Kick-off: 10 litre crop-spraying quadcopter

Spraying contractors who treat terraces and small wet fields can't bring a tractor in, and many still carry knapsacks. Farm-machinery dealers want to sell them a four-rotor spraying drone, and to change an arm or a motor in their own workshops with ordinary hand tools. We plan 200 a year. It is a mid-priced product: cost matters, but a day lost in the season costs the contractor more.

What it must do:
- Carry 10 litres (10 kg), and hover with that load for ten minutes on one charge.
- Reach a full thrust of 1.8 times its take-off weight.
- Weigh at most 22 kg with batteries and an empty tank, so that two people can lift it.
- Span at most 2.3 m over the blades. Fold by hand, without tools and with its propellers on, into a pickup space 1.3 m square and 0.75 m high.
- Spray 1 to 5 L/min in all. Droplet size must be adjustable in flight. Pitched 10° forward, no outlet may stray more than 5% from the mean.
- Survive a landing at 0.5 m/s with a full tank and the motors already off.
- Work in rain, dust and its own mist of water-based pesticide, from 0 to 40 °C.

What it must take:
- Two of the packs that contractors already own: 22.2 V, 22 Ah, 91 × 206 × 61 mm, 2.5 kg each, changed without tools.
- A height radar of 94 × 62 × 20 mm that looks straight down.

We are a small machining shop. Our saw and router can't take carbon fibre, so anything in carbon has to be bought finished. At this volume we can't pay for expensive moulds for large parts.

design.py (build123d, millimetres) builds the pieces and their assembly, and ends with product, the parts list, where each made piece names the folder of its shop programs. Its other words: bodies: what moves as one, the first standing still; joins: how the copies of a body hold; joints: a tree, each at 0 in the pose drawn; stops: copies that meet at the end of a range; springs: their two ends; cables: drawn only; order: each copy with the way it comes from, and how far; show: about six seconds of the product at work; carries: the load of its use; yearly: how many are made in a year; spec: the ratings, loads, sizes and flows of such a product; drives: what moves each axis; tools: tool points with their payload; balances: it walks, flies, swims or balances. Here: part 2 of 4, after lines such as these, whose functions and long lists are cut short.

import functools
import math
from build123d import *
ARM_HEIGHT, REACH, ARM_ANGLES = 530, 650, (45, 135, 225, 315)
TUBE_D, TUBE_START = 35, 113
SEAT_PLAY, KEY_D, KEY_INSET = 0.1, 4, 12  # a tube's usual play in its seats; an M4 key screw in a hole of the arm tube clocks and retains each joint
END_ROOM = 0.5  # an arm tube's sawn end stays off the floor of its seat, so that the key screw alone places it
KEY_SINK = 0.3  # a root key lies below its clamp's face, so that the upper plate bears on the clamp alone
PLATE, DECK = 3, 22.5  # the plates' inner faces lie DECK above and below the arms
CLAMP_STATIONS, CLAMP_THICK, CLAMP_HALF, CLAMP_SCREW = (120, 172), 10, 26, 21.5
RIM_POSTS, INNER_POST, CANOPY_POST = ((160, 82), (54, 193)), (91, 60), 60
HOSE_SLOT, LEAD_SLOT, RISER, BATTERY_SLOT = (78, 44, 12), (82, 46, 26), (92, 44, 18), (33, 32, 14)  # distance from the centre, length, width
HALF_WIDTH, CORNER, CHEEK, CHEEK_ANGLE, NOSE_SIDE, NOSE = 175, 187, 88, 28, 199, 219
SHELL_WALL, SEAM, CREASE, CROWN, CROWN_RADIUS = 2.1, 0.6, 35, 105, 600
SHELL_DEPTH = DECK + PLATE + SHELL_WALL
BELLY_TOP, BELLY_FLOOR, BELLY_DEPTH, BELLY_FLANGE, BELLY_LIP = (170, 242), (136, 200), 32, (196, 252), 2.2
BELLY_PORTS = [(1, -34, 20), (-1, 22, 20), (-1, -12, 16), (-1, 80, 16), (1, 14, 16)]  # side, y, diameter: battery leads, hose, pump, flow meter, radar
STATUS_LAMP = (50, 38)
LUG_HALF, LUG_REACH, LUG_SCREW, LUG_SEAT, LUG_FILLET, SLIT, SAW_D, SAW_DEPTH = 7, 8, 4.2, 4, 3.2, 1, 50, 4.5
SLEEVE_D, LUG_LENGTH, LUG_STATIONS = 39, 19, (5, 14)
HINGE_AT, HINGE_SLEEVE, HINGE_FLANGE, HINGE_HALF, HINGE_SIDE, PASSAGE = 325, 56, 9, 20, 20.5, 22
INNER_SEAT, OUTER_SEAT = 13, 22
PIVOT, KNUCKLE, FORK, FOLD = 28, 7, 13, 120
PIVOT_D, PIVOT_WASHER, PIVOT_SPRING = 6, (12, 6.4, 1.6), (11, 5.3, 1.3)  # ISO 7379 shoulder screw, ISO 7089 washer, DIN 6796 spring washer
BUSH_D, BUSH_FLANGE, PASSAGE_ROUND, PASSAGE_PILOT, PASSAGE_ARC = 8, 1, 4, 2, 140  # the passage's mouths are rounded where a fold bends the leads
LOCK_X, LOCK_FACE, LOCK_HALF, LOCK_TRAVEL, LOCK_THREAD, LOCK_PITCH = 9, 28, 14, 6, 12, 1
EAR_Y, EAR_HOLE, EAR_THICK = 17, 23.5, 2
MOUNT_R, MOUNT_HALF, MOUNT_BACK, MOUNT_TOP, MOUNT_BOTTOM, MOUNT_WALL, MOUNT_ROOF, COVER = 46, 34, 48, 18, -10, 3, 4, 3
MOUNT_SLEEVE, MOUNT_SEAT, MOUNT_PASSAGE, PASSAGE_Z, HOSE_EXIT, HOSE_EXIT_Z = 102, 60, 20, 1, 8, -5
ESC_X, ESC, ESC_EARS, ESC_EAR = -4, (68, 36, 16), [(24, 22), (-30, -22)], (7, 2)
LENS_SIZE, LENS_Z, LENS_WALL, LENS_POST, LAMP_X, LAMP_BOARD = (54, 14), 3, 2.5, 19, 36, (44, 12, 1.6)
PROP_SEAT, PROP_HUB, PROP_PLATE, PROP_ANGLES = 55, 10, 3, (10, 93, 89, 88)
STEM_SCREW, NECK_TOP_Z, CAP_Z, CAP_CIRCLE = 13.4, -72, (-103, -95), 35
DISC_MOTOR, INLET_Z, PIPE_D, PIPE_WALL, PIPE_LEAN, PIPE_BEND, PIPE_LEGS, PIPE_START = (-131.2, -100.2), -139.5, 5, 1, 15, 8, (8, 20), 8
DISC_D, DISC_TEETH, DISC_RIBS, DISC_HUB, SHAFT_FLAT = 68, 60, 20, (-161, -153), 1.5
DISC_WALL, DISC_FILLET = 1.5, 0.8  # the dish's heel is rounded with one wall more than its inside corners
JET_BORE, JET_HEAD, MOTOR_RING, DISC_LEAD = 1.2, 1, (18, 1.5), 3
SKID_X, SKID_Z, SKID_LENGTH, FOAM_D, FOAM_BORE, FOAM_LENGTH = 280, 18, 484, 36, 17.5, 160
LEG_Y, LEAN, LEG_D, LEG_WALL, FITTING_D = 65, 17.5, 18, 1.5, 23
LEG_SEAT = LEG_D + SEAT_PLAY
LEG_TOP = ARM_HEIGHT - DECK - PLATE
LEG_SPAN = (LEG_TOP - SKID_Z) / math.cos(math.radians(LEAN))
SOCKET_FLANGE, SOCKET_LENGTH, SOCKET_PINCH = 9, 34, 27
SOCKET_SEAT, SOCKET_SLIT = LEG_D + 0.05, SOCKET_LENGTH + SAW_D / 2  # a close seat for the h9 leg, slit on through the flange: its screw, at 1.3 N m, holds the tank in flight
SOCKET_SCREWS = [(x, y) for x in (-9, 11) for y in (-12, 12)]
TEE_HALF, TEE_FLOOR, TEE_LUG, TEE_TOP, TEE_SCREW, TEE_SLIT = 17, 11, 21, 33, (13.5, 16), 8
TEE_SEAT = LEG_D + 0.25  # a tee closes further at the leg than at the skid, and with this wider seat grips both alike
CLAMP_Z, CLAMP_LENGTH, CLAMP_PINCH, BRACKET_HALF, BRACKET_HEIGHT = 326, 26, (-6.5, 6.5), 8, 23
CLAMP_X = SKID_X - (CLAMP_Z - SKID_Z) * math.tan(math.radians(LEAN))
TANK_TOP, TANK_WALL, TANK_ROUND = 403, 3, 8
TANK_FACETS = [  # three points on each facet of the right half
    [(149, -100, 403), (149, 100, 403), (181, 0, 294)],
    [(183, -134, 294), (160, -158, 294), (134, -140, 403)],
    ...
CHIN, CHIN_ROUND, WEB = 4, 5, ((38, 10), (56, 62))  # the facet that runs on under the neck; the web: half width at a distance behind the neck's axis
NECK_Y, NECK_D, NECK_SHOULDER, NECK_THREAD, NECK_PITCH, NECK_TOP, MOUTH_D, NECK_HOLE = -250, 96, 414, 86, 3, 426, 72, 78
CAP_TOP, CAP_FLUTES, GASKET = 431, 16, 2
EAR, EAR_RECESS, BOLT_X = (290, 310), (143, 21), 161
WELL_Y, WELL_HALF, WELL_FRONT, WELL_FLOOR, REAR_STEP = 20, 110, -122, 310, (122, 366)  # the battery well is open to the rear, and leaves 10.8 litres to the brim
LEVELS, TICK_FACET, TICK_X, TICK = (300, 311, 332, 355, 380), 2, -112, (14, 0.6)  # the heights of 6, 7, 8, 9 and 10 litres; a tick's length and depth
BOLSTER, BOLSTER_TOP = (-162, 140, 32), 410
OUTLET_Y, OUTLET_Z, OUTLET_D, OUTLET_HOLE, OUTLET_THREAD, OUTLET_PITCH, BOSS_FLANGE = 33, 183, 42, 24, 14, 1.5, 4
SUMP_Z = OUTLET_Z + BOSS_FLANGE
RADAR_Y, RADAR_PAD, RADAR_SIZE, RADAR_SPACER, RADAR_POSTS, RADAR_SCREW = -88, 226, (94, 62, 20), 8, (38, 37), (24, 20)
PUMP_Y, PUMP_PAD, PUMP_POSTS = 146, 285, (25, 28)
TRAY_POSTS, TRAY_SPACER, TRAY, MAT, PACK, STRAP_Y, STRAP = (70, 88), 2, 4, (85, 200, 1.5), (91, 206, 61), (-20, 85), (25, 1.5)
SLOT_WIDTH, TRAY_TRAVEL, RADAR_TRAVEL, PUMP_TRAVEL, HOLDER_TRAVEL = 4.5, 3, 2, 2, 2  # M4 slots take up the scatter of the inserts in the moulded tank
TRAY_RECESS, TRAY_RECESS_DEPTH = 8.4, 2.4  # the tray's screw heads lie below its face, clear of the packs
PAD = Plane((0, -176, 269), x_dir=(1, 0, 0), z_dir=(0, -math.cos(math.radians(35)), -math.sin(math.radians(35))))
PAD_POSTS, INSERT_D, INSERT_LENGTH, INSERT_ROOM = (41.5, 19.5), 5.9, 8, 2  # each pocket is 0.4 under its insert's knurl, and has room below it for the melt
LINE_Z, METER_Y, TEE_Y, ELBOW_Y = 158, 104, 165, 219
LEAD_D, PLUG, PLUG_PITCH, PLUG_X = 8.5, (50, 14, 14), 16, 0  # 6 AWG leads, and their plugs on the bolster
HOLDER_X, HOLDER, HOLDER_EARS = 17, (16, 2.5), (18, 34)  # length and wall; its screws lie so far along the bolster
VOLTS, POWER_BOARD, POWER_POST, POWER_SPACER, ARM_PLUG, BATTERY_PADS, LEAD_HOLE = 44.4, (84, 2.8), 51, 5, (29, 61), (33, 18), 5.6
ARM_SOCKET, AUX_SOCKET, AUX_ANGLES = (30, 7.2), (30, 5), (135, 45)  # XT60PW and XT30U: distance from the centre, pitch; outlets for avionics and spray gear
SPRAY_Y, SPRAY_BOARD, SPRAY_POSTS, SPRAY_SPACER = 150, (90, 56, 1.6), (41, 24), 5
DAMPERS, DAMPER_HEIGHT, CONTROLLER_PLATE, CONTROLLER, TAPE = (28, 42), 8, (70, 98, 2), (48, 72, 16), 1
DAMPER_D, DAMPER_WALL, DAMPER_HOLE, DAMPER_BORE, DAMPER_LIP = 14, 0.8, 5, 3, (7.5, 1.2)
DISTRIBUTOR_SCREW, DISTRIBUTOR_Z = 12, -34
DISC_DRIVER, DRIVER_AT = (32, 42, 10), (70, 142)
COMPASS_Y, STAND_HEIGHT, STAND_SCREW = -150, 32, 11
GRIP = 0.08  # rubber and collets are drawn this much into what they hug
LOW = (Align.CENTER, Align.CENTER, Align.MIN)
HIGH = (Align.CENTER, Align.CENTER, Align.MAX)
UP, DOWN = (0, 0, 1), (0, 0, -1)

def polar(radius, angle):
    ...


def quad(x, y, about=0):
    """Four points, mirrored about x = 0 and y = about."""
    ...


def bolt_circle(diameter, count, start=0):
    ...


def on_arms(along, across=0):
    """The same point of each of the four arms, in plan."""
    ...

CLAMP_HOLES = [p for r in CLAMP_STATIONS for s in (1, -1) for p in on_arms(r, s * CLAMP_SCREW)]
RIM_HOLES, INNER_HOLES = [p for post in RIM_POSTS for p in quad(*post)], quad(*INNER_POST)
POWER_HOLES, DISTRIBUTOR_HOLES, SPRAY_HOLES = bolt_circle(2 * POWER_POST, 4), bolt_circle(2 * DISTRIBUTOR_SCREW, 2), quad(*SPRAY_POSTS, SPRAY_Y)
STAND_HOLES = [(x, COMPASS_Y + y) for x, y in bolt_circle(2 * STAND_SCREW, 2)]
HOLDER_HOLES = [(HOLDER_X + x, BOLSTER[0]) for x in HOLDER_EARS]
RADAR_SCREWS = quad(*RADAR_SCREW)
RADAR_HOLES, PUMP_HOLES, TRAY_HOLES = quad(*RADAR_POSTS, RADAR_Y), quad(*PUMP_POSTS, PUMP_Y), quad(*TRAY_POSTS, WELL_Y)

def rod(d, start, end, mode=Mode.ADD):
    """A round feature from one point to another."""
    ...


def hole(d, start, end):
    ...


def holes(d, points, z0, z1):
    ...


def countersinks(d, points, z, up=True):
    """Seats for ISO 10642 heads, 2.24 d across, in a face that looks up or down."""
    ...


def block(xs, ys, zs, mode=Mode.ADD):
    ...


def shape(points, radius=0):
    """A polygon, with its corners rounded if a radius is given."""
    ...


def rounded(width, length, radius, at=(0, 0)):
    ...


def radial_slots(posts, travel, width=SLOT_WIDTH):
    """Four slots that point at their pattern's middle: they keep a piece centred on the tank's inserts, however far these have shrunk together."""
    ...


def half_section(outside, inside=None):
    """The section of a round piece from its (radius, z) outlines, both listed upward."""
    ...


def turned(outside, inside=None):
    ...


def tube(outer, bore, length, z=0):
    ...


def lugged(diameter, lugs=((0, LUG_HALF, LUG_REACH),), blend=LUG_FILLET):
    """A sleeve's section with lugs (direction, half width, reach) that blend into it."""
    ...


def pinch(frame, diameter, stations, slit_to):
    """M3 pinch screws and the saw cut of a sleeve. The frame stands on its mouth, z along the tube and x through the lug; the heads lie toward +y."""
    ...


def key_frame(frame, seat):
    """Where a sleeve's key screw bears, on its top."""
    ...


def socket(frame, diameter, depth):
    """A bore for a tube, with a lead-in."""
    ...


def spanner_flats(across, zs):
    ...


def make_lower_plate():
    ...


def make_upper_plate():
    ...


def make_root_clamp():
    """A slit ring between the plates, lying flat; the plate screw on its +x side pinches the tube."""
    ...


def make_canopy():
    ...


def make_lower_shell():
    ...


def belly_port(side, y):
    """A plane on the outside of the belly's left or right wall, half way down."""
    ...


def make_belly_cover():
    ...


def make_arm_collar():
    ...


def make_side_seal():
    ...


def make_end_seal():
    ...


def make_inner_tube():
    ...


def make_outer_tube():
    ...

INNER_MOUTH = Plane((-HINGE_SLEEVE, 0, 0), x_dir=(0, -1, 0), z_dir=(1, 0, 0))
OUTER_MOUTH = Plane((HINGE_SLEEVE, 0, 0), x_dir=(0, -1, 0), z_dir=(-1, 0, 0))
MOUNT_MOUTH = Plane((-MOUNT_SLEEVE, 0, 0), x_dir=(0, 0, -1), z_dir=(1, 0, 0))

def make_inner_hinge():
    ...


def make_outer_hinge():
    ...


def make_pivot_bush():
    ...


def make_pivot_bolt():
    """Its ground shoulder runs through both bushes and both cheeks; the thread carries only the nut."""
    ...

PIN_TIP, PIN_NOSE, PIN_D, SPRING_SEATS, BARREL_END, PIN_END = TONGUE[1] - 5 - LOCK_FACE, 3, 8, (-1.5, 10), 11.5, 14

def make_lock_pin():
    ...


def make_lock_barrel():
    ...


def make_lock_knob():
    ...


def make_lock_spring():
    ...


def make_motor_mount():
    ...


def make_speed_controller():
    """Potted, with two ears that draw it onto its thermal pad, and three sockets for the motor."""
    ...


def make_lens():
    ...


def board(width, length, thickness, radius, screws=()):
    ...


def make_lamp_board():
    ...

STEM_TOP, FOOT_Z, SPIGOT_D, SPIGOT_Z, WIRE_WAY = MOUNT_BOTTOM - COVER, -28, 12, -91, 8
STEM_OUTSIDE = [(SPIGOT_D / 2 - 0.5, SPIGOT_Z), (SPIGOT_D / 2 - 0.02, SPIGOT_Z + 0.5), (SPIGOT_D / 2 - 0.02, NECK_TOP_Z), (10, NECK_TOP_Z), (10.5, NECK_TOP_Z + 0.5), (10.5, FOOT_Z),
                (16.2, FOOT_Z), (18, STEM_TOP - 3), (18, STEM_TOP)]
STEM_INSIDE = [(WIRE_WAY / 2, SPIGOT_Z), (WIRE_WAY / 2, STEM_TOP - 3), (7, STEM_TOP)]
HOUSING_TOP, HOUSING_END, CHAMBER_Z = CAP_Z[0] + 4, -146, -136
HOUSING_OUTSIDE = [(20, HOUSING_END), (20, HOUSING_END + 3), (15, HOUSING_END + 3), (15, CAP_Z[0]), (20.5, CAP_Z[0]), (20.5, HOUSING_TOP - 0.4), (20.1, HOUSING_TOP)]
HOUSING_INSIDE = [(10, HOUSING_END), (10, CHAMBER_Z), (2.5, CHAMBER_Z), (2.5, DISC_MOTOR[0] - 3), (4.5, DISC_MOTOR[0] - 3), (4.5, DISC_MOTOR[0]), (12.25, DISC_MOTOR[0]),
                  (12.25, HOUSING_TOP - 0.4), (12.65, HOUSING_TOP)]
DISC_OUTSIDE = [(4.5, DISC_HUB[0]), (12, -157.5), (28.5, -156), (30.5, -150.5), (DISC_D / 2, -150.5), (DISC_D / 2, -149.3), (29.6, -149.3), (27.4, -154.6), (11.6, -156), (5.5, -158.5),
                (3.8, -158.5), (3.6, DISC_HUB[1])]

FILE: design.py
DISC_HEEL, DISC_HOLLOWS = DISC_OUTSIDE[2], [DISC_OUTSIDE[i] for i in (3, 7, 9, 10)]  # the hollows: under the rim, in the dish, and both sides of the well
NUT_OUTSIDE = [(0.6, -174), (3.2, -169), (3.5, DISC_HUB[0])]
NUT_INSIDE = [(0, -174), (0, -170.75), (1.25, -170), (1.25, -168), (1.5, -168), (1.5, DISC_HUB[0])]
NECK_D_SMALL, NECK_LUG_SIZE, NECK_SCREW, NECK_SLIT, CAP_D, CAP_RECESS = 17, (4.5, 8, 10), (12.3, -81), -89, 45, 41.1


def make_atomizer_stem():
    with BuildPart() as piece:
        revolve(half_section(STEM_OUTSIDE, STEM_INSIDE), Axis.Z)
        holes(3.2, bolt_circle(2 * STEM_SCREW, 2, 90), FOOT_Z, STEM_TOP)
    return piece.part


def make_atomizer_cap():
    x, z = -NECK_SCREW[0], NECK_SCREW[1]
    with BuildPart() as piece:
        rod(CAP_D, (0, 0, CAP_Z[0]), (0, 0, CAP_Z[1]))
        rod(NECK_D_SMALL, (0, 0, CAP_Z[1]), (0, 0, NECK_TOP_Z))
        extrude(Plane.XY.offset(z) * lugged(NECK_D_SMALL, [(180, *NECK_LUG_SIZE[:2])]), NECK_LUG_SIZE[2] / 2, both=True)
        socket(Plane((0, 0, NECK_TOP_Z), z_dir=(0, 0, -1)), SPIGOT_D, NECK_TOP_Z - SPIGOT_Z + 1)
        holes(WIRE_WAY, [(0, 0)], CAP_Z[0], SPIGOT_Z)
        holes(CAP_RECESS, [(0, 0)], CAP_Z[0], HOUSING_TOP)
        holes(2.7, bolt_circle(CAP_CIRCLE, 3), *CAP_Z)
        countersinks(2.5, bolt_circle(CAP_CIRCLE, 3), CAP_Z[1])
        hole(6, (x, LUG_SEAT, z), (x, 10, z))
        hole(3.4, (x, 0, z), (x, 10, z))
        hole(3, (x, 0, z), (x, -10, z))
        block((-20, 20), (-SLIT / 2, SLIT / 2), (NECK_SLIT, NECK_TOP_Z), Mode.SUBTRACT)
    return piece.part


def make_atomizer_housing():
    with BuildPart() as piece:
        revolve(half_section(HOUSING_OUTSIDE, HOUSING_INSIDE), Axis.Z)
        holes(2.5, bolt_circle(CAP_CIRCLE, 3), CAP_Z[0], HOUSING_TOP)
        hole(PIPE_D + 0.1, (-5, 0, INLET_Z), (-16, 0, INLET_Z))
    return piece.part


def pipe_path():
    x, (across, up) = -PIPE_START - PIPE_LEGS[0], polar(PIPE_BEND, 180 + PIPE_LEAN)
    end = (x + across, INLET_Z + PIPE_BEND + up)
    with BuildLine(Plane.XZ) as path:
        Line((-PIPE_START, INLET_Z), (x, INLET_Z))
        RadiusArc((x, INLET_Z), end, PIPE_BEND)
        PolarLine(end, PIPE_LEGS[1], 90 + PIPE_LEAN)
    return path.wire()


def make_inlet_pipe():
    with BuildPart() as piece:
        with BuildSketch(Plane((-PIPE_START, 0, INLET_Z), z_dir=(-1, 0, 0))):
            Circle(PIPE_D / 2)
            Circle(PIPE_D / 2 - PIPE_WALL, mode=Mode.SUBTRACT)
        sweep(path=pipe_path())
    return piece.part


def shaft_flat(play=0):
    with BuildSketch() as section:
        Circle(2 + play)
        with Locations((SHAFT_FLAT + play, 0)):
            Rectangle(2, 5, align=(Align.MIN, Align.CENTER), mode=Mode.SUBTRACT)
    return section.sketch


def make_disc():
    with BuildPart() as piece:
        with BuildSketch(Plane.XZ) as section:
            add(shape([*DISC_OUTSIDE, (0, DISC_HUB[1]), (0, DISC_HUB[0])]))
            for corners, radius in ((DISC_HOLLOWS, DISC_FILLET), ([DISC_HEEL], DISC_FILLET + DISC_WALL)):
                fillet([section.vertices().sort_by_distance((*corner, 0))[0] for corner in corners], radius)
        revolve(axis=Axis.Z)
        with BuildSketch(Plane.XY.offset(-151)):  # teeth on the rim
            with PolarLocations(DISC_D / 2, DISC_TEETH, 180 / DISC_TEETH):
                add(shape([(-1.2, 0), (0.2, 1.3), (0.2, -1.3)]))
        extrude(amount=2, mode=Mode.SUBTRACT)
        with PolarLocations(0, DISC_RIBS):  # vanes that take the liquid round
            add(extrude(Plane.XZ * shape([(13, -156.4), (27.8, -155.2), (28.8, -152.6), (13, -155)]), 0.45, both=True, mode=Mode.PRIVATE))
        fillet(piece.edges(Select.NEW), DISC_FILLET / 2)
        extrude(Plane.XY.offset(DISC_HUB[0]) * shaft_flat(0.05), DISC_HUB[1] - DISC_HUB[0], mode=Mode.SUBTRACT)
    return piece.part


def make_disc_nut():
    return turned(NUT_OUTSIDE, NUT_INSIDE)


def make_disc_motor():
    low, high = DISC_MOTOR
    return turned([(12.2, low), (12.2, high), (3, high), (3, high + 0.8)], [(2.05, low), (2.05, high - 4), (0, high - 4), (0, high + 0.8)])


def make_disc_spindle():
    with BuildPart() as piece:
        rod(4, (0, 0, DISC_HUB[1]), (0, 0, DISC_MOTOR[1] - 4.1))
        extrude(Plane.XY.offset(DISC_HUB[1]) * shaft_flat(), DISC_HUB[0] - DISC_HUB[1] + 0.3)
        rod(3, (0, 0, DISC_HUB[0] - 6), (0, 0, DISC_HUB[0] + 0.3))
    return piece.part


def make_reducer():
    """A push-fit anti-drip valve from 6 mm hose to the 5 mm pipe, whose end lies at z = 0. Its sprung poppet is left off."""
    return turned([(4, -7), (4, -5.5), (3.4, -5.5), (3.4, -4.5), (4.8, -4.5), (4.8, 3), (4, 4), (4, 9), (5.5, 11), (5.5, 20), (4, 20), (4, 21), (5, 21), (5, 22.5)],
                  [((PIPE_D - GRIP) / 2, -7), ((PIPE_D - GRIP) / 2, JET_HEAD), (1.5, JET_HEAD), (1.5, 3), (2.7, 3), (2.7, 10), (1.5, 10), (1.5, 12), (3.05, 12), (3.05, 22.5)])


JET_OUTSIDE = [(PIPE_D / 2 - PIPE_WALL - 0.4, -3), (PIPE_D / 2 - PIPE_WALL - 0.1, -2.7), (PIPE_D / 2 - PIPE_WALL - 0.1, 0), (PIPE_D / 2 - 0.1, 0), (PIPE_D / 2 - 0.1, JET_HEAD)]


def make_jet():
    """Shut in between pipe and valve. It drops 0.14 bar at 0.25 L/min and 3.5 at 1.25, so that a tilt of 10 degrees shifts the dose by 3% at most."""
    return turned(JET_OUTSIDE, [(JET_BORE / 2, z) for z in (-3, JET_HEAD)])


def ring(bore, cord):
    with BuildPart() as piece:
        Torus((bore + cord) / 2, cord / 2)
    return piece.part


# Landing gear; each fitting is drawn with z up the leg and x outward

LEG_LENGTH = round(LEG_SPAN - TEE_FLOOR - SOCKET_FLANGE)
SOCKET_MOUTH = Plane.XY.offset(-SOCKET_LENGTH)
LEVEL = Plane.XY.rotated((0, LEAN, 0))  # the level plane, as a leg sees it


def make_leg():
    return tube(LEG_D, LEG_D - 2 * LEG_WALL, LEG_LENGTH)


def make_skid():
    return tube(LEG_D, LEG_D - 2 * LEG_WALL, SKID_LENGTH, -SKID_LENGTH / 2)


def make_foam_sleeve():
    return tube(FOAM_D, FOAM_BORE, FOAM_LENGTH)


def make_leg_socket():
    with BuildPart() as piece:
        extrude(Plane.XY.offset(-SOCKET_FLANGE) * rounded(38, 33, 3, (1, 0)), 2 * SOCKET_FLANGE)
        split(bisect_by=LEVEL, keep=Keep.BOTTOM)
        extrude(SOCKET_MOUTH * lugged(FITTING_D), SOCKET_LENGTH - SOCKET_FLANGE)
        socket(SOCKET_MOUTH, SOCKET_SEAT, SOCKET_LENGTH - SOCKET_FLANGE)
        for x, y in SOCKET_SCREWS:
            hole(3, LEVEL.from_local_coords((x, y, 0)), LEVEL.from_local_coords((x, y, -13.5)))
        pinch(SOCKET_MOUTH, FITTING_D, [SOCKET_LENGTH - SOCKET_PINCH], SOCKET_SLIT)
    return piece.part


def make_skid_tee():
    """One saw cut lets two screws pinch both leg and skid."""
    r, (y, z) = FITTING_D / 2, TEE_SCREW
    with BuildPart() as piece:
        with BuildSketch(Plane.XZ):
            Circle(r)
            Rectangle(FITTING_D, FITTING_D, align=(Align.CENTER, Align.MIN), mode=Mode.SUBTRACT)
            Rectangle(FITTING_D, TEE_FLOOR - 1, align=(Align.CENTER, Align.MIN))
        extrude(amount=TEE_HALF, both=True)
        extrude(Plane.XY.offset(TEE_FLOOR - 1) * lugged(FITTING_D - 0.4, [(a, 5, TEE_HALF - r + 0.2) for a in (90, 270)]), TEE_LUG - TEE_FLOOR + 1)
        with Locations((0, 0, TEE_LUG)):
            Cylinder(r - 0.2, TEE_TOP - TEE_LUG, rotation=(0, 0, 90), align=LOW)
        socket(Plane((0, TEE_HALF, 0), z_dir=(0, -1, 0)), LEG_SEAT, 2 * TEE_HALF)
        socket(Plane((0, 0, TEE_TOP), z_dir=(0, 0, -1)), TEE_SEAT, TEE_TOP - TEE_FLOOR)
        for s in (1, -1):
            hole(6, (LUG_SEAT, s * y, z), (r, s * y, z))
            hole(3.4, (0, s * y, z), (r, s * y, z))
            hole(3, (0, s * y, z), (-r, s * y, z))
        block((-SLIT / 2, SLIT / 2), (-TEE_HALF, TEE_HALF), (TEE_SLIT, TEE_TOP), Mode.SUBTRACT)
    return piece.part


def make_tank_clamp():
    inward, low, r, half = CLAMP_X - BOLT_X, EAR[1] - CLAMP_Z, FITTING_D / 2, CLAMP_LENGTH / 2
    level = lambda x, z: tuple(LEVEL.from_local_coords((x, 0, z)))[::2]
    tilt = math.radians(LEAN)
    across = lambda z, end: ((z - end * math.cos(tilt)) / math.sin(tilt), end)
    side = [(25, -half), across(low, -half), level(-inward - 7, low), level(-inward - 7, low + BRACKET_HEIGHT), across(low + BRACKET_HEIGHT, half), (25, half)]
    with BuildPart() as piece:
        extrude(lugged(FITTING_D, [(0, LUG_HALF, LUG_REACH), (180, BRACKET_HALF, 28)]), 25, both=True)
        extrude(Plane.XZ * shape(side), FITTING_D, both=True, mode=Mode.INTERSECT)
        hole(LEG_SEAT, (0, 0, -25), (0, 0, 25))
        socket(Plane((0, 0, half), z_dir=(0, 0, -1)), LEG_SEAT, CLAMP_LENGTH)
        hole(6, LEVEL.from_local_coords((-inward, 0, low)), LEVEL.from_local_coords((-inward, 0, low + BRACKET_HEIGHT + 1)))
        for z in CLAMP_PINCH:
            at = lambda y: (r + LUG_SCREW, y, z)
            hole(6, at(LUG_SEAT), at(r))
            hole(3.4, at(0), at(r))
            hole(3, at(0), at(-r))
        block((LEG_D / 2 - 1, 25), (-SLIT / 2, SLIT / 2), (-half, half), Mode.SUBTRACT)
    return piece.part


# Tank

def facet(corners, side):
    a, b, c = (Vector(side * x, y, z) for x, y, z in corners)
    normal = (b - a).cross(c - a).normalized()
    return Plane(a, z_dir=normal if normal.dot(a - Vector(0, 0, 320)) > 0 else -normal)


def recess(xs, ys, zs, inset, draft=0, plane=Plane.XY):
    """A box with rounded edges, to cut from the tank; draft widens it upward, or downward if negative."""
    r = 5
    with BuildPart() as tool:
        for z in (zs[0] + r, zs[1] - r):
            grow = 2 * ((z - zs[draft < 0]) * math.tan(math.radians(draft)) - r)
            with BuildSketch(Plane.XY.offset(z)), Locations((sum(xs) / 2, sum(ys) / 2)):
                Rectangle(xs[1] - xs[0] + grow, ys[1] - ys[0] + grow)
        loft(ruled=True)
        offset(amount=r + inset, kind=Kind.ARC)
    return plane * tool.part


INSERT_PLACES = [Location((x, y, z), (turn, 0, 0)) for points, z, turn in ((RADAR_HOLES, RADAR_PAD, 180), (PUMP_HOLES, PUMP_PAD, 180), (TRAY_HOLES, WELL_FLOOR, 0), (HOLDER_HOLES, BOLSTER_TOP, 0))
                 for x, y in points]
PAD_PLACES = [PAD.location * Pos(x, y) for x, y in quad(*PAD_POSTS)]


@functools.cache
def tank_skin(inset):
    """The tank as it leaves the mould, or with inset the room inside it."""
    with BuildPart() as skin:
        block((-200, 200), (-250, 250), (150, TANK_TOP - TANK_ROUND))
        for corners in TANK_FACETS:
            for side in (1, -1):
                split(bisect_by=facet(corners, side).offset(-TANK_ROUND), keep=Keep.BOTTOM)
        offset(amount=TANK_ROUND - inset, kind=Kind.ARC)
        chin = facet(TANK_FACETS[CHIN], 1).offset(-inset)
        with BuildPart() as neck:  # cut off by the chin
            with BuildSketch(Plane.XY.offset(NECK_SHOULDER - inset)):
                with Locations((0, NECK_Y)):
                    Circle(NECK_D / 2 - inset)
            extrude(amount=-150, taper=-0.5)
            split(bisect_by=chin, keep=Keep.BOTTOM)
            fillet(neck.faces().sort_by(Axis(chin.origin, chin.z_dir))[-1].edges(), CHIN_ROUND - inset)
        with BuildPart() as web:  # behind the neck
            plan = shape([(s * (half - 1.06 * inset), NECK_Y + y) for s in (1, -1) for half, y in WEB[::s]])
            extrude(Plane.XY.offset(TANK_TOP - 9 - inset) * plan, -140)
            split(bisect_by=chin, keep=Keep.BOTTOM)
            fillet(web.faces().sort_by(Axis(chin.origin, chin.z_dir))[-1].edges().filter_by(Axis.X, reverse=True), CHIN_ROUND - inset)
        with Locations((0, OUTLET_Y, SUMP_Z + inset)):
            Cone(OUTLET_D / 2 - inset, OUTLET_D / 2 + 2 - inset, 40, align=LOW)
        at_root = lambda p: math.hypot(p.X, p.Y - OUTLET_Y) < OUTLET_D / 2 + 2 and OUTLET_Z + 10 < p.Z < OUTLET_Z + 30
        fillet([edge for edge in skin.edges() if at_root(edge @ 0) and at_root(edge @ 1)], 3 + inset)
        y, width, length = BOLSTER
        add(recess((-width / 2, width / 2), (y - length / 2, y + length / 2), (TANK_TOP - 9, BOLSTER_TOP), -inset, -35))
        saddle = lambda depth: recess((-28, 28), (NECK_Y + 20, y), (TANK_TOP - 18, BOLSTER_TOP - 1), -depth, -35)
        add(saddle(inset))
        if inset:  # the wall is thinner over the corner between saddle and neck
            with BuildPart():
                rod(NECK_D - 2 * inset + 2, (0, NECK_Y, TANK_TOP - 14), (0, NECK_Y, NECK_SHOULDER))
                add(saddle(inset - 1), mode=Mode.INTERSECT)
        cuts = [recess((-WELL_HALF, WELL_HALF), (WELL_FRONT, 240), (WELL_FLOOR, 430), inset, 3),
                recess((-200, 200), (REAR_STEP[0], 240), (REAR_STEP[1], 430), inset, 3),
                recess((-58, 58), (RADAR_Y - 70, RADAR_Y + 50), (180, RADAR_PAD), inset, -10),
                recess((-70, 70), (PUMP_Y - 42, 230), (190, PUMP_PAD), inset, -3),
                recess((-56, 56), (-60, 32), (0, 40), inset, 10, PAD),
                recess((-17, 17), (-180, -146), (200, 255), inset, -8)]
        for x, y in quad(1, LEG_Y):
            xs, ys = sorted((x * EAR_RECESS[0], x * 220)), (y - EAR_RECESS[1], y + EAR_RECESS[1])
            cuts += [recess(xs, ys, (EAR[1], 430), inset, 2), recess(xs, ys, (220, EAR[0]), inset, -5)]
        for cut in cuts:
            add(cut, mode=Mode.SUBTRACT)
        holes(9 + 2 * inset, quad(BOLT_X, LEG_Y), EAR[0] - 5, EAR[1] + 5)
        for z in () if inset else LEVELS:  # each tick is a ledge that runs out upward
            wall = facet(TANK_FACETS[TICK_FACET], -1)
            foot = wall.intersect(Axis((TICK_X, 0, z), (0, 1, 0)))
            with Locations(Plane(foot, z_dir=UP, x_dir=(wall.z_dir.X, wall.z_dir.Y, 0))):
                block((-TICK[1], 1), (-TICK[0] / 2, TICK[0] / 2), (0, 6), Mode.SUBTRACT)
        for place in INSERT_PLACES + PAD_PLACES:  # the wall closes round the mould's pins, into blind bosses twice as wide as their inserts
            with Locations(place):
                add(pocket_pin(0.95 * inset), mode=Mode.SUBTRACT)
    return skin.part


@functools.cache
def pocket_pin(inset):
    with BuildPart() as pin:
        rod(INSERT_D + 2 * inset, (0, 0, -INSERT_LENGTH - INSERT_ROOM - inset), (0, 0, 0.5))
        fillet(pin.edges().sort_by(Axis.Z)[0], INSERT_ROOM + inset)
    return pin.part


def make_insert():
    """Set hot after moulding. Its knurl, 6.3 across, melts into the boss and is left off."""
    return tube(INSERT_D, 4, INSERT_LENGTH, -INSERT_LENGTH)


def make_tank():
    with BuildPart() as piece:
        add(tank_skin(0))
        add(tank_skin(TANK_WALL), mode=Mode.SUBTRACT)
        holes(NECK_HOLE, [(0, NECK_Y)], NECK_SHOULDER - 5, NECK_SHOULDER)
        holes(OUTLET_HOLE, [(0, OUTLET_Y)], SUMP_Z, SUMP_Z + 5)
    return piece.part


NECK_OUTSIDE = [(NECK_HOLE / 2 - 0.6, NECK_SHOULDER - 4), (NECK_HOLE / 2, NECK_SHOULDER - 3), (NECK_HOLE / 2, NECK_SHOULDER), (NECK_THREAD / 2, NECK_SHOULDER),
                (NECK_THREAD / 2, NECK_TOP - 1.9), (NECK_THREAD / 2 - 1.9, NECK_TOP)]
BASKET_SEAT = NECK_TOP - 2.5
NECK_INSIDE = [(MOUTH_D / 2, NECK_SHOULDER - 4), (MOUTH_D / 2, BASKET_SEAT), (MOUTH_D / 2 + 2, BASKET_SEAT), (MOUTH_D / 2 + 2, NECK_TOP)]


def make_filler_neck():
    """A threaded ring, spin-welded into the tank."""
    return turned(NECK_OUTSIDE, NECK_INSIDE)


def make_filler_basket():
    """The sieve, which lifts out for cleaning; its mesh is left off."""
    with BuildPart() as piece:
        revolve(half_section([(32, -40), (35.5, 0), (37.7, 0), (37.7, 2)], [(0, -40), (0, -38.5), (31, -38.5), (34.5, 2)]), Axis.Z)
        with PolarLocations(33, 8), Locations((0, 0, -21)):
            Box(10, 20, 32, mode=Mode.SUBTRACT)
    return piece.part


CAP_ROOF = NECK_TOP + GASKET - 0.3
CAP_OUTSIDE = [(NECK_D / 2, NECK_SHOULDER + 0.5), (NECK_D / 2, CAP_TOP - 1.5), (NECK_D / 2 - 1.5, CAP_TOP)]

CAP_INSIDE = [(NECK_THREAD / 2, NECK_SHOULDER + 0.5), (NECK_THREAD / 2, CAP_ROOF - 4), (NECK_THREAD / 2 + 0.3, CAP_ROOF - 4), (NECK_THREAD / 2 + 0.3, CAP_ROOF), (6, CAP_ROOF), (6, CAP_TOP)]
FLUTE_D, FLUTE_DEPTH = 16, 1.8


def make_filler_cap():
    with BuildPart() as piece:
        revolve(half_section(CAP_OUTSIDE, CAP_INSIDE), Axis.Z)
        holes(FLUTE_D, bolt_circle(NECK_D + FLUTE_D - 2 * FLUTE_DEPTH, CAP_FLUTES), NECK_SHOULDER, CAP_TOP)
    return piece.part


def make_cap_gasket():
    return tube(NECK_THREAD + 0.6 + GRIP, MOUTH_D, GASKET)


def make_vent():
    return turned([(5.6, -5), (6.4, CAP_ROOF - CAP_TOP), (6, CAP_ROOF - CAP_TOP), (6, 0), (8, 0), (8, 2.5), (6, 3.5)], [(5, -5), (5, 2), (0, 2), (0, 3.5)])


# The outlet is drawn from the underside of its boss. Both go in from outside, and the strainer comes out with the outlet.
BOSS_OUTSIDE = [(OUTLET_D / 2 - 1, 0), (OUTLET_D / 2, 1), (OUTLET_D / 2, BOSS_FLANGE), (OUTLET_HOLE / 2, BOSS_FLANGE), (OUTLET_HOLE / 2, 12), (OUTLET_HOLE / 2 - 1, 13)]
OUTLET_HEAD, OUTLET_TOP, OUTLET_RELIEF = 20, 11, (11.7, 2.5)  # the relief's diameter (DIN 76) and width
OUTLET_GASKET, OUTLET_SEAT = 2, -1.7  # the head squeezes the gasket by 15 %
OUTLET_OUTSIDE = [(OUTLET_HEAD / 2 - 0.5, -9), (OUTLET_HEAD / 2, -8.5), (OUTLET_HEAD / 2, OUTLET_SEAT), (OUTLET_RELIEF[0] / 2, OUTLET_SEAT),
                  (OUTLET_RELIEF[0] / 2, OUTLET_SEAT + OUTLET_RELIEF[1]), (OUTLET_THREAD / 2, OUTLET_SEAT + OUTLET_RELIEF[1]), (OUTLET_THREAD / 2, OUTLET_TOP - 1), (6, OUTLET_TOP)]
OUTLET_INSIDE = [(5, -9), (5, -2.7), (4.5, -2.7), (4.5, -1), (4, -0.8), (4, OUTLET_TOP)]
OUTLET_FLATS = 17, (-9, -3)


def make_outlet_boss():
    """A threaded boss, spin-welded into the sump."""
    return turned(BOSS_OUTSIDE, [(OUTLET_THREAD / 2, z) for z in (0, BOSS_OUTSIDE[-1][1])])


def make_outlet():
    with BuildPart() as piece:
        revolve(half_section(OUTLET_OUTSIDE, OUTLET_INSIDE), Axis.Z)
        spanner_flats(*OUTLET_FLATS)
    return piece.part


def make_outlet_gasket():
    return tube(OUTLET_HEAD, OUTLET_THREAD, OUTLET_GASKET)


def make_strainer():
    """A slotted finger that plugs into the outlet and passes its thread."""
    with BuildPart() as piece:
        revolve(half_section([(3.6, -6), (4 + GRIP / 2, -5), (4 + GRIP / 2, 0), (5.5, 0), (5.5, 24), (4.5, 25)], [(3, -6), (3, 0.5), (4.3, 1), (4.3, 23.5), (0, 23.5), (0, 25)]), Axis.Z)
        with PolarLocations(5, 8), Locations((0, 0, 12)):
            Box(3, 1.2, 21, mode=Mode.SUBTRACT)
    return piece.part


def push_fit(start, way, length):
    """The body, neck and release ring of a push-fit mouth."""
    at = lambda s: Vector(start) + Vector(way) * s
    for d, a, b in ((18, 0, length - 4), (13, length - 4, length - 2), (17, length - 2, length)):
        rod(d, at(a), at(b))


def make_outlet_elbow():
    top = OUTLET_Z - 9 - LINE_Z
    with BuildPart() as piece:
        rod(16, (0, 0, -7), (0, 0, top))
        rod(10, (0, 0, top), (0, 0, top + 4.5))  # M10 x 1
        push_fit((0, 0, 0), (0, 1, 0), 36)
        hole(7, (0, 0, -3.5), (0, 0, top + 4.5))
        hole(7, (0, 0, 0), (0, 36, 0))
        hole(10, (0, 22, 0), (0, 36, 0))
    return piece.part


def make_flow_meter():
    with BuildPart() as piece:
        rod(10, (0, OUTLET_Y + 22 - METER_Y, 0), (0, TEE_Y - 11 - METER_Y, 0))
        for ys in ((-30, -4), (-2, 30)):
            rod(23, (0, ys[0], 0), (0, ys[1], 0))
        rod(19, (0, -5, 0), (0, 0, 0))
        block((-8, 8), (-6, 14), (0, 15))
        hole(7, (0, -60, 0), (0, 60, 0))
    return piece.part


def make_branch_tee():
    """Its branch is plugged, ready for a second pump."""
    with BuildPart() as piece:
        for way in ((0, 1, 0), (0, -1, 0), (0, 0, 1)):
            push_fit((0, 0, 0), way, 25)
        hole(7, (0, -25, 0), (0, 25, 0))
        for s in (1, -1):
            hole(10, (0, s * 11, 0), (0, s * 25, 0))
    return piece.part


def make_stem_elbow():
    with BuildPart() as piece:
        rod(10, (0, TEE_Y + 11 - ELBOW_Y, 0), (0, 0, 0))
        rod(16, (0, -26, 0), (0, 7, 0))
        push_fit((0, 0, 0), (0, 0, 1), 21)
        hole(7, (0, -50, 0), (0, 3.5, 0))
        hole(7, (0, 0, 0), (0, 0, 21))
        hole(10.1, (0, 0, 10), (0, 0, 21))
    return piece.part


PUMP_AXIS, PUMP_PORTS, PUMP_HOSES = -26, (12, 40), (8, 10)  # delivery and suction


def make_pump():
    """Slotted foot, diaphragm head with two push-fit ports, and the motor's stator housing, hanging from z = 0."""
    with BuildPart() as piece:
        extrude(rounded(66, 66, 5), -3)
        extrude(Plane.YZ.offset(2) * rounded(44, 46, 10, (0, PUMP_AXIS)), 54)
        rod(42, (-30, 0, PUMP_AXIS), (2, 0, PUMP_AXIS))
        block((-28, 2), (-10, 10), (-8, -2))
        rod(8, (-50, 0, PUMP_AXIS), (-30, 0, PUMP_AXIS))
        for x, hose in zip(PUMP_PORTS, PUMP_HOSES):
            push_fit((x, 20, PUMP_AXIS - 6), (0, 1, 0), 18)
            hole(6, (x, 10, PUMP_AXIS - 6), (x, 38, PUMP_AXIS - 6))
            hole(hose + 0.1, (x, 23, PUMP_AXIS - 6), (x, 38, PUMP_AXIS - 6))
        extrude(radial_slots(PUMP_POSTS, PUMP_TRAVEL), -3, mode=Mode.SUBTRACT)
    return piece.part


def make_pump_rotor():
    return turned([(20, 0.5), (20, 22), (18, 24)], [(4.05, 0.5), (4.05, 20.1), (0, 20.1), (0, 24)])


def make_radar_plate():
    with BuildPart() as piece:
        extrude(rounded(RADAR_SIZE[0] + 8, RADAR_SIZE[1] + 24, 6), 2)
        extrude(radial_slots(RADAR_POSTS, RADAR_TRAVEL), 2, mode=Mode.SUBTRACT)
        holes(3.4, RADAR_SCREWS, 0, 2)
    return piece.part


def make_radar():
    with BuildPart() as piece:
        extrude(rounded(*RADAR_SIZE[:2], 6), -RADAR_SIZE[2])
        fillet(piece.edges().group_by(Axis.Z)[0], 2.5)
        holes(3, RADAR_SCREWS, -6, 0)
    return piece.part


def make_battery_tray():
    with BuildPart() as piece:
        with BuildSketch():
            RectangleRounded(2 * PACK[0], PACK[1], 8)
            with Locations(*quad(42, 44)):
                RectangleRounded(56, 58, 10, mode=Mode.SUBTRACT)
        extrude(amount=TRAY)
        extrude(radial_slots(TRAY_POSTS, TRAY_TRAVEL), TRAY, mode=Mode.SUBTRACT)
        extrude(Plane.XY.offset(TRAY) * radial_slots(TRAY_POSTS, TRAY_TRAVEL, TRAY_RECESS), -TRAY_RECESS_DEPTH, mode=Mode.SUBTRACT)
    return piece.part


def make_battery_mat():
    with BuildPart() as piece:
        extrude(rounded(*MAT[:2], PAD_CORNER), MAT[2])
    return piece.part


def case(width, length, height, radius=3):
    """The outside of a bought unit."""
    with BuildPart() as piece:
        extrude(rounded(width, length, radius), height)
        chamfer(piece.edges().group_by(Axis.Z)[-1], min(1.2, radius / 2))
    return piece.part


def make_battery():
    """A pack with a webbing loop at its rear end, by which it is drawn out of the well."""
    with BuildPart() as piece:
        add(case(*PACK, 5))
        with BuildSketch(Plane.XY.offset(PACK[2] / 2)), Locations((0, PACK[1] / 2)):
            RectangleRounded(70, 56, 14)
            RectangleRounded(66, 52, 12, mode=Mode.SUBTRACT)
        extrude(amount=10, both=True)
    return piece.part


def make_plug_holder():
    """A hood that keeps the two main plugs side by side, screwed to the tank's bolster."""
    (length, wall), width = HOLDER, PLUG_PITCH + PLUG[1]
    with BuildPart() as piece:
        with BuildSketch(Plane.YZ):
            with Locations((0, PLUG[2] / 2 + wall)):
                RectangleRounded(width + 2 * wall, PLUG[2] + 2 * wall, wall)
            with Locations(*[(s * PLUG_PITCH / 2, PLUG[2] / 2 + wall) for s in (1, -1)]):
                Rectangle(PLUG[1] + 0.3, PLUG[2] + 0.3, mode=Mode.SUBTRACT)
        extrude(amount=length / 2, both=True)
        extrude(rounded(HOLDER_EARS[1] + 6, 20, 4, (HOLDER_EARS[1] / 2 + 3, 0)), wall - 0.5)
        holes(SLOT_WIDTH, [(HOLDER_EARS[0], 0)], 0, wall)
        with BuildSketch(), Locations((HOLDER_EARS[1], 0)):  # the far screw has a slot
            SlotCenterToCenter(HOLDER_TRAVEL, SLOT_WIDTH)
        extrude(amount=wall, mode=Mode.SUBTRACT)
    return piece.part


def make_strap():
    """A hook-and-loop strap round both packs and their tray, with its buckle; its end stands up as a grip."""
    high = TRAY + MAT[2] + PACK[2]
    with BuildPart() as piece:
        with BuildSketch(Plane.XZ), Locations((0, high / 2)):
            RectangleRounded(2 * (PACK[0] + STRAP[1]), high + 2 * STRAP[1], STRAP[1])
            Rectangle(2 * PACK[0], high, mode=Mode.SUBTRACT)
        extrude(amount=STRAP[0] / 2, both=True)
        block((-PACK[0], 16 - PACK[0]), (-15, 15), (high + 1, high + 9))
        block((-PACK[0], STRAP[1] - PACK[0]), (-STRAP[0] / 2, STRAP[0] / 2), (high + 9, high + 42))
    return piece.part


def make_wing_screw():
    with BuildPart() as piece:
        rod(6, (0, 0, -35), (0, 0, 0))
        Cone(6, 4.5, 7, align=LOW)
        extrude(Plane.XZ * shape([(4, 0.5), (15, 6), (16, 13), (10, 14), (3, 6), (-3, 6), (-10, 14), (-16, 13), (-15, 6), (-4, 0.5)], 1.5), 1.2, both=True)
    return piece.part


# Boards and avionics

def pin_pair(radius, pitch, angle):
    """The minus and plus pin of a socket that lies across a radius."""
    return [tuple(Vector(polar(radius, angle)) + Vector(polar(pitch / 2, angle + side)))[:2] for side in (-90, 90)]


def make_power_board():
    with BuildPart() as piece:
        add(board(POWER_BOARD[0], *POWER_BOARD, 5, bolt_circle(2 * POWER_POST, 4, 45)))
        holes(LEAD_HOLE, pin_pair(*BATTERY_PADS, 225), 0, POWER_BOARD[1])
        holes(2.7, [pin for angle in (0, 90, 180, 270) for pin in pin_pair(*ARM_SOCKET, angle)] + [pin for angle in AUX_ANGLES for pin in pin_pair(*AUX_SOCKET, angle)], 0, POWER_BOARD[1])
    return piece.part


def make_spray_board():
    return board(*SPRAY_BOARD, 3, quad(*SPRAY_POSTS))


def make_controller_plate():
    with BuildPart() as piece:
        extrude(rounded(*CONTROLLER_PLATE[:2], 7), CONTROLLER_PLATE[2])
        holes(DAMPER_HOLE, quad(*DAMPERS), 0, CONTROLLER_PLATE[2])
    return piece.part


PAD_SIZE, PAD_CORNER = (30, 40), 3


def make_foam_pad():
    with BuildPart() as piece:
        extrude(rounded(*PAD_SIZE, PAD_CORNER), TAPE)
    return piece.part


def make_damper():
    """A hollow silicone ball that buttons into both plates, and is soft enough to keep the rotors' shaking from the flight controller."""
    top, (lip_d, lip) = DAMPER_HEIGHT + CONTROLLER_PLATE[2], DAMPER_LIP
    with BuildPart() as piece:
        with BuildSketch(Plane.XZ):
            with Locations((0, DAMPER_HEIGHT / 2)):
                SlotOverall(DAMPER_D, DAMPER_HEIGHT)
                SlotOverall(DAMPER_D - 2 * DAMPER_WALL, DAMPER_HEIGHT - 2 * DAMPER_WALL, mode=Mode.SUBTRACT)
            split(bisect_by=Plane.YZ)
        revolve(axis=Axis.Z)
        for d, z0, z1 in ((lip_d, -PLATE - lip, -PLATE), (DAMPER_HOLE, -PLATE, 0), (DAMPER_HOLE, DAMPER_HEIGHT, top), (lip_d, top, top + lip)):
            rod(d, (0, 0, z0), (0, 0, z1))
        holes(DAMPER_BORE, [(0, 0)], -PLATE - lip, top + lip)
    return piece.part


def make_satellite_receiver():
    with BuildPart() as piece:
        Cylinder(28, 14, align=LOW)
        fillet(piece.edges().sort_by(Axis.Z)[-1], 6)
    return piece.part


def make_compass_stand():
    with BuildPart() as piece:
        revolve(half_section([(15, 0), (15, 5), (5, 7), (5, STAND_HEIGHT - 5), (25, STAND_HEIGHT - 2), (25, STAND_HEIGHT)]), Axis.Z)
        holes(3, bolt_circle(2 * STAND_SCREW, 2), 0, 7)
    return piece.part


def make_distributor():
    """A push-fit manifold, one 8 mm hose to four of 6 mm, hanging from z = 0."""
    z = DISTRIBUTOR_Z + DECK + PLATE
    with BuildPart() as piece:
        Cylinder(20, 16, align=HIGH)
        for angle, hose in [(a, 6.1) for a in ARM_ANGLES] + [(90, 8.1)]:
            rod(hose + 5, (*polar(15, angle), z), (*polar(32, angle), z))
            hole(hose, (*polar(22, angle), z), (*polar(32, angle), z))
            hole(4, (0, 0, z), (*polar(22, angle), z))
        holes(3, DISTRIBUTOR_HOLES, -6, 0)
    return piece.part


def make_grommet():
    return turned([(12, -3.5), (12, -SHELL_WALL), (10, -SHELL_WALL), (10, 0), (12, 0), (12, 1.5)], [(8.8, -3.5), (8.8, 1.5)])


def oval_grommet(length, width):
    """Lines a slot in a plate that lies on z = 0."""
    with BuildPart() as piece:
        for z, thick, lip in ((-1.2, 1.2, 3), (0, PLATE, 0), (PLATE, 1.2, 3)):
            with BuildSketch(Plane.XY.offset(z)):
                SlotOverall(length + lip, width + lip)
                SlotOverall(length - 3, width - 3, mode=Mode.SUBTRACT)
            extrude(amount=thick)
    return piece.part


def make_lead_tie():
    """Drawn tight round both battery leads, it is too large for the belly's grommet and takes a pull off the solder joints."""
    with BuildPart() as piece:
        with BuildSketch(Plane.YZ):
            SlotOverall(2 * LEAD_D + 2.8, LEAD_D + 2.6)
            with Locations((-LEAD_D - 3.5, 0)):
                Rectangle(6, 5)
            SlotOverall(2 * LEAD_D + 0.2, LEAD_D, mode=Mode.SUBTRACT)
        extrude(amount=2.4, both=True)
    return piece.part


def panel_socket():
    return turned([(7.5, -10), (7.5, -5), (8.5, -SHELL_WALL), (8, -SHELL_WALL), (8, 0), (10, 0), (10, 2), (8, 2), (8, 16), (4.5, 24)])


# Standard parts

def screw(d, length, head):
    """Socket screws: "cap" ISO 4762, "button" ISO 7380, "flat" ISO 10642."""
    r, tip = d / 2, [(0.38 * d, -length), (d / 2, 0.12 * d - length)]
    across = {2.5: 4.5, 3: 5.5, 4: 7, 5: 8.5}[d] / 2
    top = {"cap": [(r, 0), (across, 0), (across, 0.9 * d), (0.9 * across, d)],
           "button": [(r, 0), (0.95 * d, 0), (0.95 * d, 0.1 * d), (0.8 * d, 0.33 * d), (0.42 * d, 0.55 * d)],
           "flat": [(r, -0.62 * d), (1.12 * d, 0)]}[head]
    with BuildPart() as piece:
        revolve(half_section(tip + top), Axis.Z)
        with BuildSketch(Plane.XY.offset(top[-1][1])):
            RegularPolygon((0.41 if head == "cap" else 0.32) * d, 6, major_radius=False)
        extrude(amount=-(0.55 if head == "cap" else 0.35) * d, mode=Mode.SUBTRACT)
    return piece.part


def hexagon(flats, height, bore, crown=0, stud=0):
    """A nut or spacer on z = 0, with a locking crown above or a stud below."""
    with BuildPart() as piece:
        with BuildSketch():
            RegularPolygon(flats / 2, 6, major_radius=False)
        extrude(amount=height)
        if crown:
            rod(0.92 * flats, (0, 0, height), (0, 0, height + crown))
        if stud:
            rod(bore, (0, 0, -stud), (0, 0, 0))
        holes(bore, [(0, 0)], height - 10 if stud else 0, height + crown)
    return piece.part


def make_root_key():
    """An ISO 4026 set screw; threadlocker keeps it at its depth."""
    with BuildPart() as piece:
        revolve(half_section([(1.25, -8), (KEY_D / 2, -7.25), (KEY_D / 2, 0)]), Axis.Z)
        with BuildSketch():
            RegularPolygon(1, 6, major_radius=False)
        extrude(amount=-2.5, mode=Mode.SUBTRACT)
    return piece.part


def make_clinch_nut():
    return turned([(2.1, -0.9), (2.1, 0), (3.15, 0), (3.15, 1.5)], [(1.5, -0.9), (1.5, 1.5)])


def make_status_lamp():
    with BuildPart() as piece:
        revolve(half_section([(2.9, 0), (2.9, 1), (2.5, 1), (2.5, 6.1), (2.2, 7.3), (1.4, 8.2), (0.15, 8.6)]), Axis.Z)
        with Locations((1.25, 0), (-1.25, 0)):
            Box(0.5, 0.5, 4, align=HIGH)
    return piece.part


# Where things sit

def facing(point, way):
    """A place whose z points that way."""
    return Plane(point, z_dir=way).location


def at_height(points, z, down=False):
    return [Location((x, y, z), (180 * down, 0, 0)) for x, y in points]


def each(frames, places, piece):
    """A copy at every place of every frame."""
    return [frame * place * piece for frame in frames for place in places]


def along_arm(x):
    """The place of a tube that starts at x, its key holes on top."""
    return Plane((x, 0, 0), x_dir=UP, z_dir=(1, 0, 0)).location


def pinch_seats(frame, diameter, stations):
    return [facing(frame.from_local_coords((diameter / 2 + LUG_SCREW, LUG_SEAT, z)), frame.y_dir) for z in stations]


HERE, BODY = [Location()], [Pos(0, 0, ARM_HEIGHT)]
ARMS = [BODY[0] * Rot(0, 0, angle) for angle in ARM_ANGLES]
HINGES = [arm * Pos(HINGE_AT, 0, 0) for arm in ARMS]
LOCKS = [hinge * facing((LOCK_X, LOCK_FACE, 0), (0, 1, 0)) for hinge in HINGES]
MOUNTS = [arm * Pos(REACH, 0, 0) for arm in ARMS]
MOTORS = [mount * Pos(0, 0, MOUNT_TOP) for mount in MOUNTS]
ROTORS = [motor * Rot(0, 0, angle) for motor, angle in zip(MOTORS, PROP_ANGLES)]
SIDES = [Rot(0, 0, angle) * Pos(SKID_X, 0, SKID_Z) for angle in (0, 180)]
LEGS = [side * Pos(0, y, 0) * Rot(0, -LEAN, 0) for side in SIDES for y in (LEG_Y, -LEG_Y)]
LEG_SOCKETS = [leg * Pos(0, 0, LEG_SPAN) for leg in LEGS]
TANK_CLAMPS = [leg * Pos(0, 0, (CLAMP_Z - SKID_Z) / math.cos(math.radians(LEAN))) for leg in LEGS]
BELLY = BODY[0] * Pos(0, 0, -SHELL_DEPTH)
PORTS = [BELLY * belly_port(side, y).location for side, y, _ in BELLY_PORTS]
PUMP, PACK_PLACES = Pos(0, PUMP_Y, PUMP_PAD), [(s * PACK[0] / 2, WELL_Y) for s in (-1, 1)]
ROOF, POWER_Z, RADAR_Z, TRAY_Z = DECK + PLATE, POWER_SPACER - DECK, RADAR_PAD - RADAR_SPACER - 2, WELL_FLOOR + TRAY_SPACER
CONTROLLER_Z = ROOF + DAMPER_HEIGHT + CONTROLLER_PLATE[2]
AVIONICS = {"Flight controller-1": (0, 0, CONTROLLER_Z), "Power module-1": (-125, 0, ROOF), "Radio receiver-1": (125, 0, ROOF), "Bus hub-1": (0, -98, ROOF),
            "Satellite receiver-1": (0, COMPASS_Y, ROOF + STAND_HEIGHT)}
DRIVER_PLACES = [(math.copysign(DRIVER_AT[0], x), math.copysign(DRIVER_AT[1], y)) for x, y in on_arms(1)]
PLUG_FLOOR, SERIES_Y = BOLSTER_TOP + HOLDER[1] - 0.15, (WELL_FRONT + WELL_Y - PACK[1] / 2) / 2
ESC_Z = MOUNT_TOP - MOUNT_ROOF - TAPE - ESC[2]
PIPE_END = facing(pipe_path() @ 1, pipe_path() % 1)
HOSE_BUSH, LEAD_TIE = facing((-58, 0, -8.5), (8, 0, -9)), (67, BELLY_PORTS[0][1], -SHELL_DEPTH - BELLY_DEPTH / 2)

if __name__ == "__main__":
    m3x8, m3x10, m3x16 = screw(3, 8, "cap"), screw(3, 10, "cap"), screw(3, 16, "cap")
    key = screw(KEY_D, 6, "button")
    button, locknut, spacer = screw(3, 8, "button"), hexagon(5.5, 2.4, 3, 1.6), tube(6, 3.2, POWER_SPACER)
    assembly = Compound(children=[
        Pos(0, 0, LEG_TOP) * make_lower_plate(),  # Lower plate-1
        Pos(0, 0, ARM_HEIGHT + DECK) * make_upper_plate(),  # Upper plate-1
        *each(ARMS, [Plane.YZ.offset(r).location for r in CLAMP_STATIONS], make_root_clamp()),  # Root clamp
        *each(BODY, at_height(CLAMP_HOLES, -ROOF, True), screw(3, 10, "flat")),  # Clamp foot screw
        *each(ARMS, at_height([(r, CLAMP_SCREW) for r in CLAMP_STATIONS], ROOF), screw(3, 35, "cap")),  # Clamp pinch screw
        *each(ARMS, at_height([(r, -CLAMP_SCREW) for r in CLAMP_STATIONS], ROOF), m3x10),  # Clamp top screw
        *each(BODY, at_height(RIM_HOLES + INNER_HOLES, -DECK), hexagon(5.5, 2 * DECK, 3)),  # Plate spacer
        *each(BODY, at_height(RIM_HOLES, ROOF), m3x8),  # Spacer screw
        BODY[0] * make_lower_shell(),  # Lower shell-1
        *each(BODY, at_height(RIM_HOLES, -SHELL_DEPTH, True), screw(3, 12, "button")),  # Shell screw
        BELLY * make_belly_cover(),  # Belly cover-1
        *each(BODY, at_height(INNER_HOLES, -SHELL_DEPTH - BELLY_LIP, True), screw(3, 12, "button")),  # Belly screw
        *each(PORTS[:2], HERE, make_grommet()),  # Grommet
        *each(BODY, [Pos(0, RISER[0], z) for z in (-ROOF, DECK)], oval_grommet(*RISER[1:])),  # Riser grommet
        BODY[0] * Pos(0, -BATTERY_SLOT[0], -ROOF) * oval_grommet(*BATTERY_SLOT[1:]),  # Lead grommet-1
        BODY[0] * Pos(*LEAD_TIE) * make_lead_tie(),  # Lead tie-1
        PORTS[2] * panel_socket(),  # Pump socket-1
        *each(PORTS[3:], HERE, panel_socket()),  # Sensor socket
        BELLY * facing((*STATUS_LAMP, SHELL_WALL + 1 - BELLY_DEPTH), (0, 0, -1)) * make_status_lamp(),  # Status lamp-1
        BODY[0] * make_canopy(),  # Canopy-1
        *each(BODY, [Rot(0, 0, angle) for angle in (0, 180)], make_side_seal()),  # Side seal
        *each(BODY, [Rot(0, 0, angle) for angle in (0, 180)], make_end_seal()),  # End seal
        *each(BODY, at_height(INNER_HOLES, ROOF), hexagon(5.5, CANOPY_POST, 3, stud=8)),  # Canopy post
        *each(BODY, at_height(INNER_HOLES, ROOF + CANOPY_POST + SHELL_WALL), tube(7, 3.2, 0.5)),  # Canopy washer
        *each(BODY, at_height(INNER_HOLES, ROOF + CANOPY_POST + SHELL_WALL + 0.5), button),  # Canopy screw
        *each(ARMS, [facing((CORNER, 0, 0), (1, 0, 0))], make_arm_collar()),  # Arm collar
        BODY[0] * Pos(0, 0, POWER_Z) * Rot(0, 0, 45) * make_power_board(),  # Power board-1
        *each(ARMS, [Pos(sum(ARM_PLUG) / 2, 0, POWER_Z + POWER_BOARD[1])], case(ARM_PLUG[1] - ARM_PLUG[0], 16, 8.5, 1)),  # Arm plug
        BODY[0] * Pos(0, SPRAY_Y, ROOF + SPRAY_SPACER) * make_spray_board(),  # Spray board-1
        *each(BODY, at_height(POWER_HOLES, -DECK) + at_height(SPRAY_HOLES, ROOF), spacer),  # Board spacer
        *each(BODY, at_height(POWER_HOLES, POWER_Z + POWER_BOARD[1]) + at_height(SPRAY_HOLES, ROOF + SPRAY_SPACER + SPRAY_BOARD[2]), m3x16),  # Board screw
        *each(BODY, at_height(POWER_HOLES, -ROOF, True) + at_height(SPRAY_HOLES, DECK, True), locknut),  # Board nut
        Pos(0, 0, LEG_TOP) * make_distributor(),  # Distributor-1
        *each(BODY, at_height(DISTRIBUTOR_HOLES, -DECK), button),  # Distributor screw
        *each(BODY, at_height(quad(*DAMPERS), ROOF), make_damper()),  # Damper
        BODY[0] * Pos(0, 0, ROOF + DAMPER_HEIGHT) * make_controller_plate(),  # Controller plate-1
        BODY[0] * Pos(0, COMPASS_Y, ROOF) * make_compass_stand(),  # Compass stand-1
        *each(BODY, at_height(STAND_HOLES, DECK, True), button),  # Stand screw
        *each(BODY, [Pos(*place) for place in AVIONICS.values()] + at_height(DRIVER_PLACES, ROOF), make_foam_pad()),  # Foam pad
        *each(BODY, at_height(DRIVER_PLACES, ROOF + TAPE), case(*DISC_DRIVER)),  # Disc driver
        Pos(0, 0, ARM_HEIGHT + TAPE) * Pos(*AVIONICS["Flight controller-1"]) * case(*CONTROLLER),  # Flight controller-1
        Pos(0, 0, ARM_HEIGHT + TAPE) * Pos(*AVIONICS["Power module-1"]) * case(34, 54, 14),  # Power module-1
        Pos(0, 0, ARM_HEIGHT + TAPE) * Pos(*AVIONICS["Radio receiver-1"]) * case(36, 50, 14),  # Radio receiver-1
        Pos(0, 0, ARM_HEIGHT + TAPE) * Pos(*AVIONICS["Bus hub-1"]) * case(60, 42, 14),  # Bus hub-1
        Pos(0, 0, ARM_HEIGHT + TAPE) * Pos(*AVIONICS["Satellite receiver-1"]) * make_satellite_receiver(),  # Satellite receiver-1

        *each(ARMS, [along_arm(TUBE_START)], make_inner_tube()),  # Inner tube
        *each(ARMS, [Pos(CLAMP_STATIONS[1], 0, DECK - KEY_SINK)], make_root_key()),  # Root key
        *each(HINGES, [key_frame(INNER_MOUTH, HINGE_SLEEVE - INNER_SEAT).location], key),  # Inner key screw
        *each(HINGES, HERE, make_inner_hinge()),  # Inner hinge
        *each(HINGES, pinch_seats(INNER_MOUTH, SLEEVE_D, LUG_STATIONS), m3x10),  # Inner hinge screw
        *each(HINGES, [facing((EAR_THICK / 2 - HINGE_FLANGE, EAR_Y, -EAR_HOLE - 4.85), (0, 1, 0))], ring(8, 1)),  # Tie ring
        *each(HINGES, HERE, make_outer_hinge()),  # Outer hinge
        *each(HINGES, pinch_seats(OUTER_MOUTH, SLEEVE_D, LUG_STATIONS), m3x10),  # Outer hinge screw
        *each(HINGES, [facing((0, -PIVOT, s * (FORK - BUSH_FLANGE)), (0, 0, s)) for s in (1, -1)], make_pivot_bush()),  # Pivot bush
        *each(HINGES, [Pos(0, -PIVOT, HINGE_HALF)], tube(*PIVOT_WASHER)),  # Pivot washer
        *each(HINGES, [Pos(0, -PIVOT, HINGE_HALF + PIVOT_WASHER[2])], make_pivot_bolt()),  # Pivot bolt
        *each(HINGES, at_height([(0, -PIVOT)], -HINGE_HALF, True), tube(*PIVOT_SPRING)),  # Pivot spring
        *each(HINGES, at_height([(0, -PIVOT)], -HINGE_HALF - PIVOT_SPRING[2], True), hexagon(8, 4.7, 5, 1.5)),  # Pivot nut
        *each(LOCKS, HERE, make_lock_barrel()),  # Lock barrel
        *each(LOCKS, HERE, make_lock_pin()),  # Lock pin
        *each(LOCKS, [Pos(0, 0, SPRING_SEATS[0])], make_lock_spring()),  # Lock spring
        *each(LOCKS, HERE, make_lock_knob()),  # Lock knob
        *each(HINGES, [along_arm(OUTER_SEAT + END_ROOM)], make_outer_tube()),  # Outer tube
        *each(HINGES, [key_frame(OUTER_MOUTH, HINGE_SLEEVE - OUTER_SEAT).location], key),  # Outer key screw
        *each(MOUNTS, [key_frame(MOUNT_MOUTH, MOUNT_SLEEVE - MOUNT_SEAT).location], key),  # Mount key screw
        *each(MOUNTS, HERE, make_motor_mount()),  # Motor mount
        *each(MOUNTS, pinch_seats(MOUNT_MOUTH, SLEEVE_D, LUG_STATIONS), m3x10),  # Mount screw
        *each(MOUNTS, HERE, make_lens()),  # Lens
        *each(MOUNTS, [HOSE_BUSH], tube(HOSE_EXIT + GRIP, 6, 12)),  # Hose bush
        *each(MOUNTS, [Plane((LAMP_X - LAMP_BOARD[2], 0, LENS_Z), (0, 1, 0), (1, 0, 0)).location], make_lamp_board()),  # Lamp board
        *each(MOUNTS, [Pos(0, 0, ESC_Z + ESC[2]) * Rot(0, 0, 90)], make_foam_pad()),  # Thermal pad
        *each(MOUNTS, HERE, make_speed_controller()),  # Speed controller
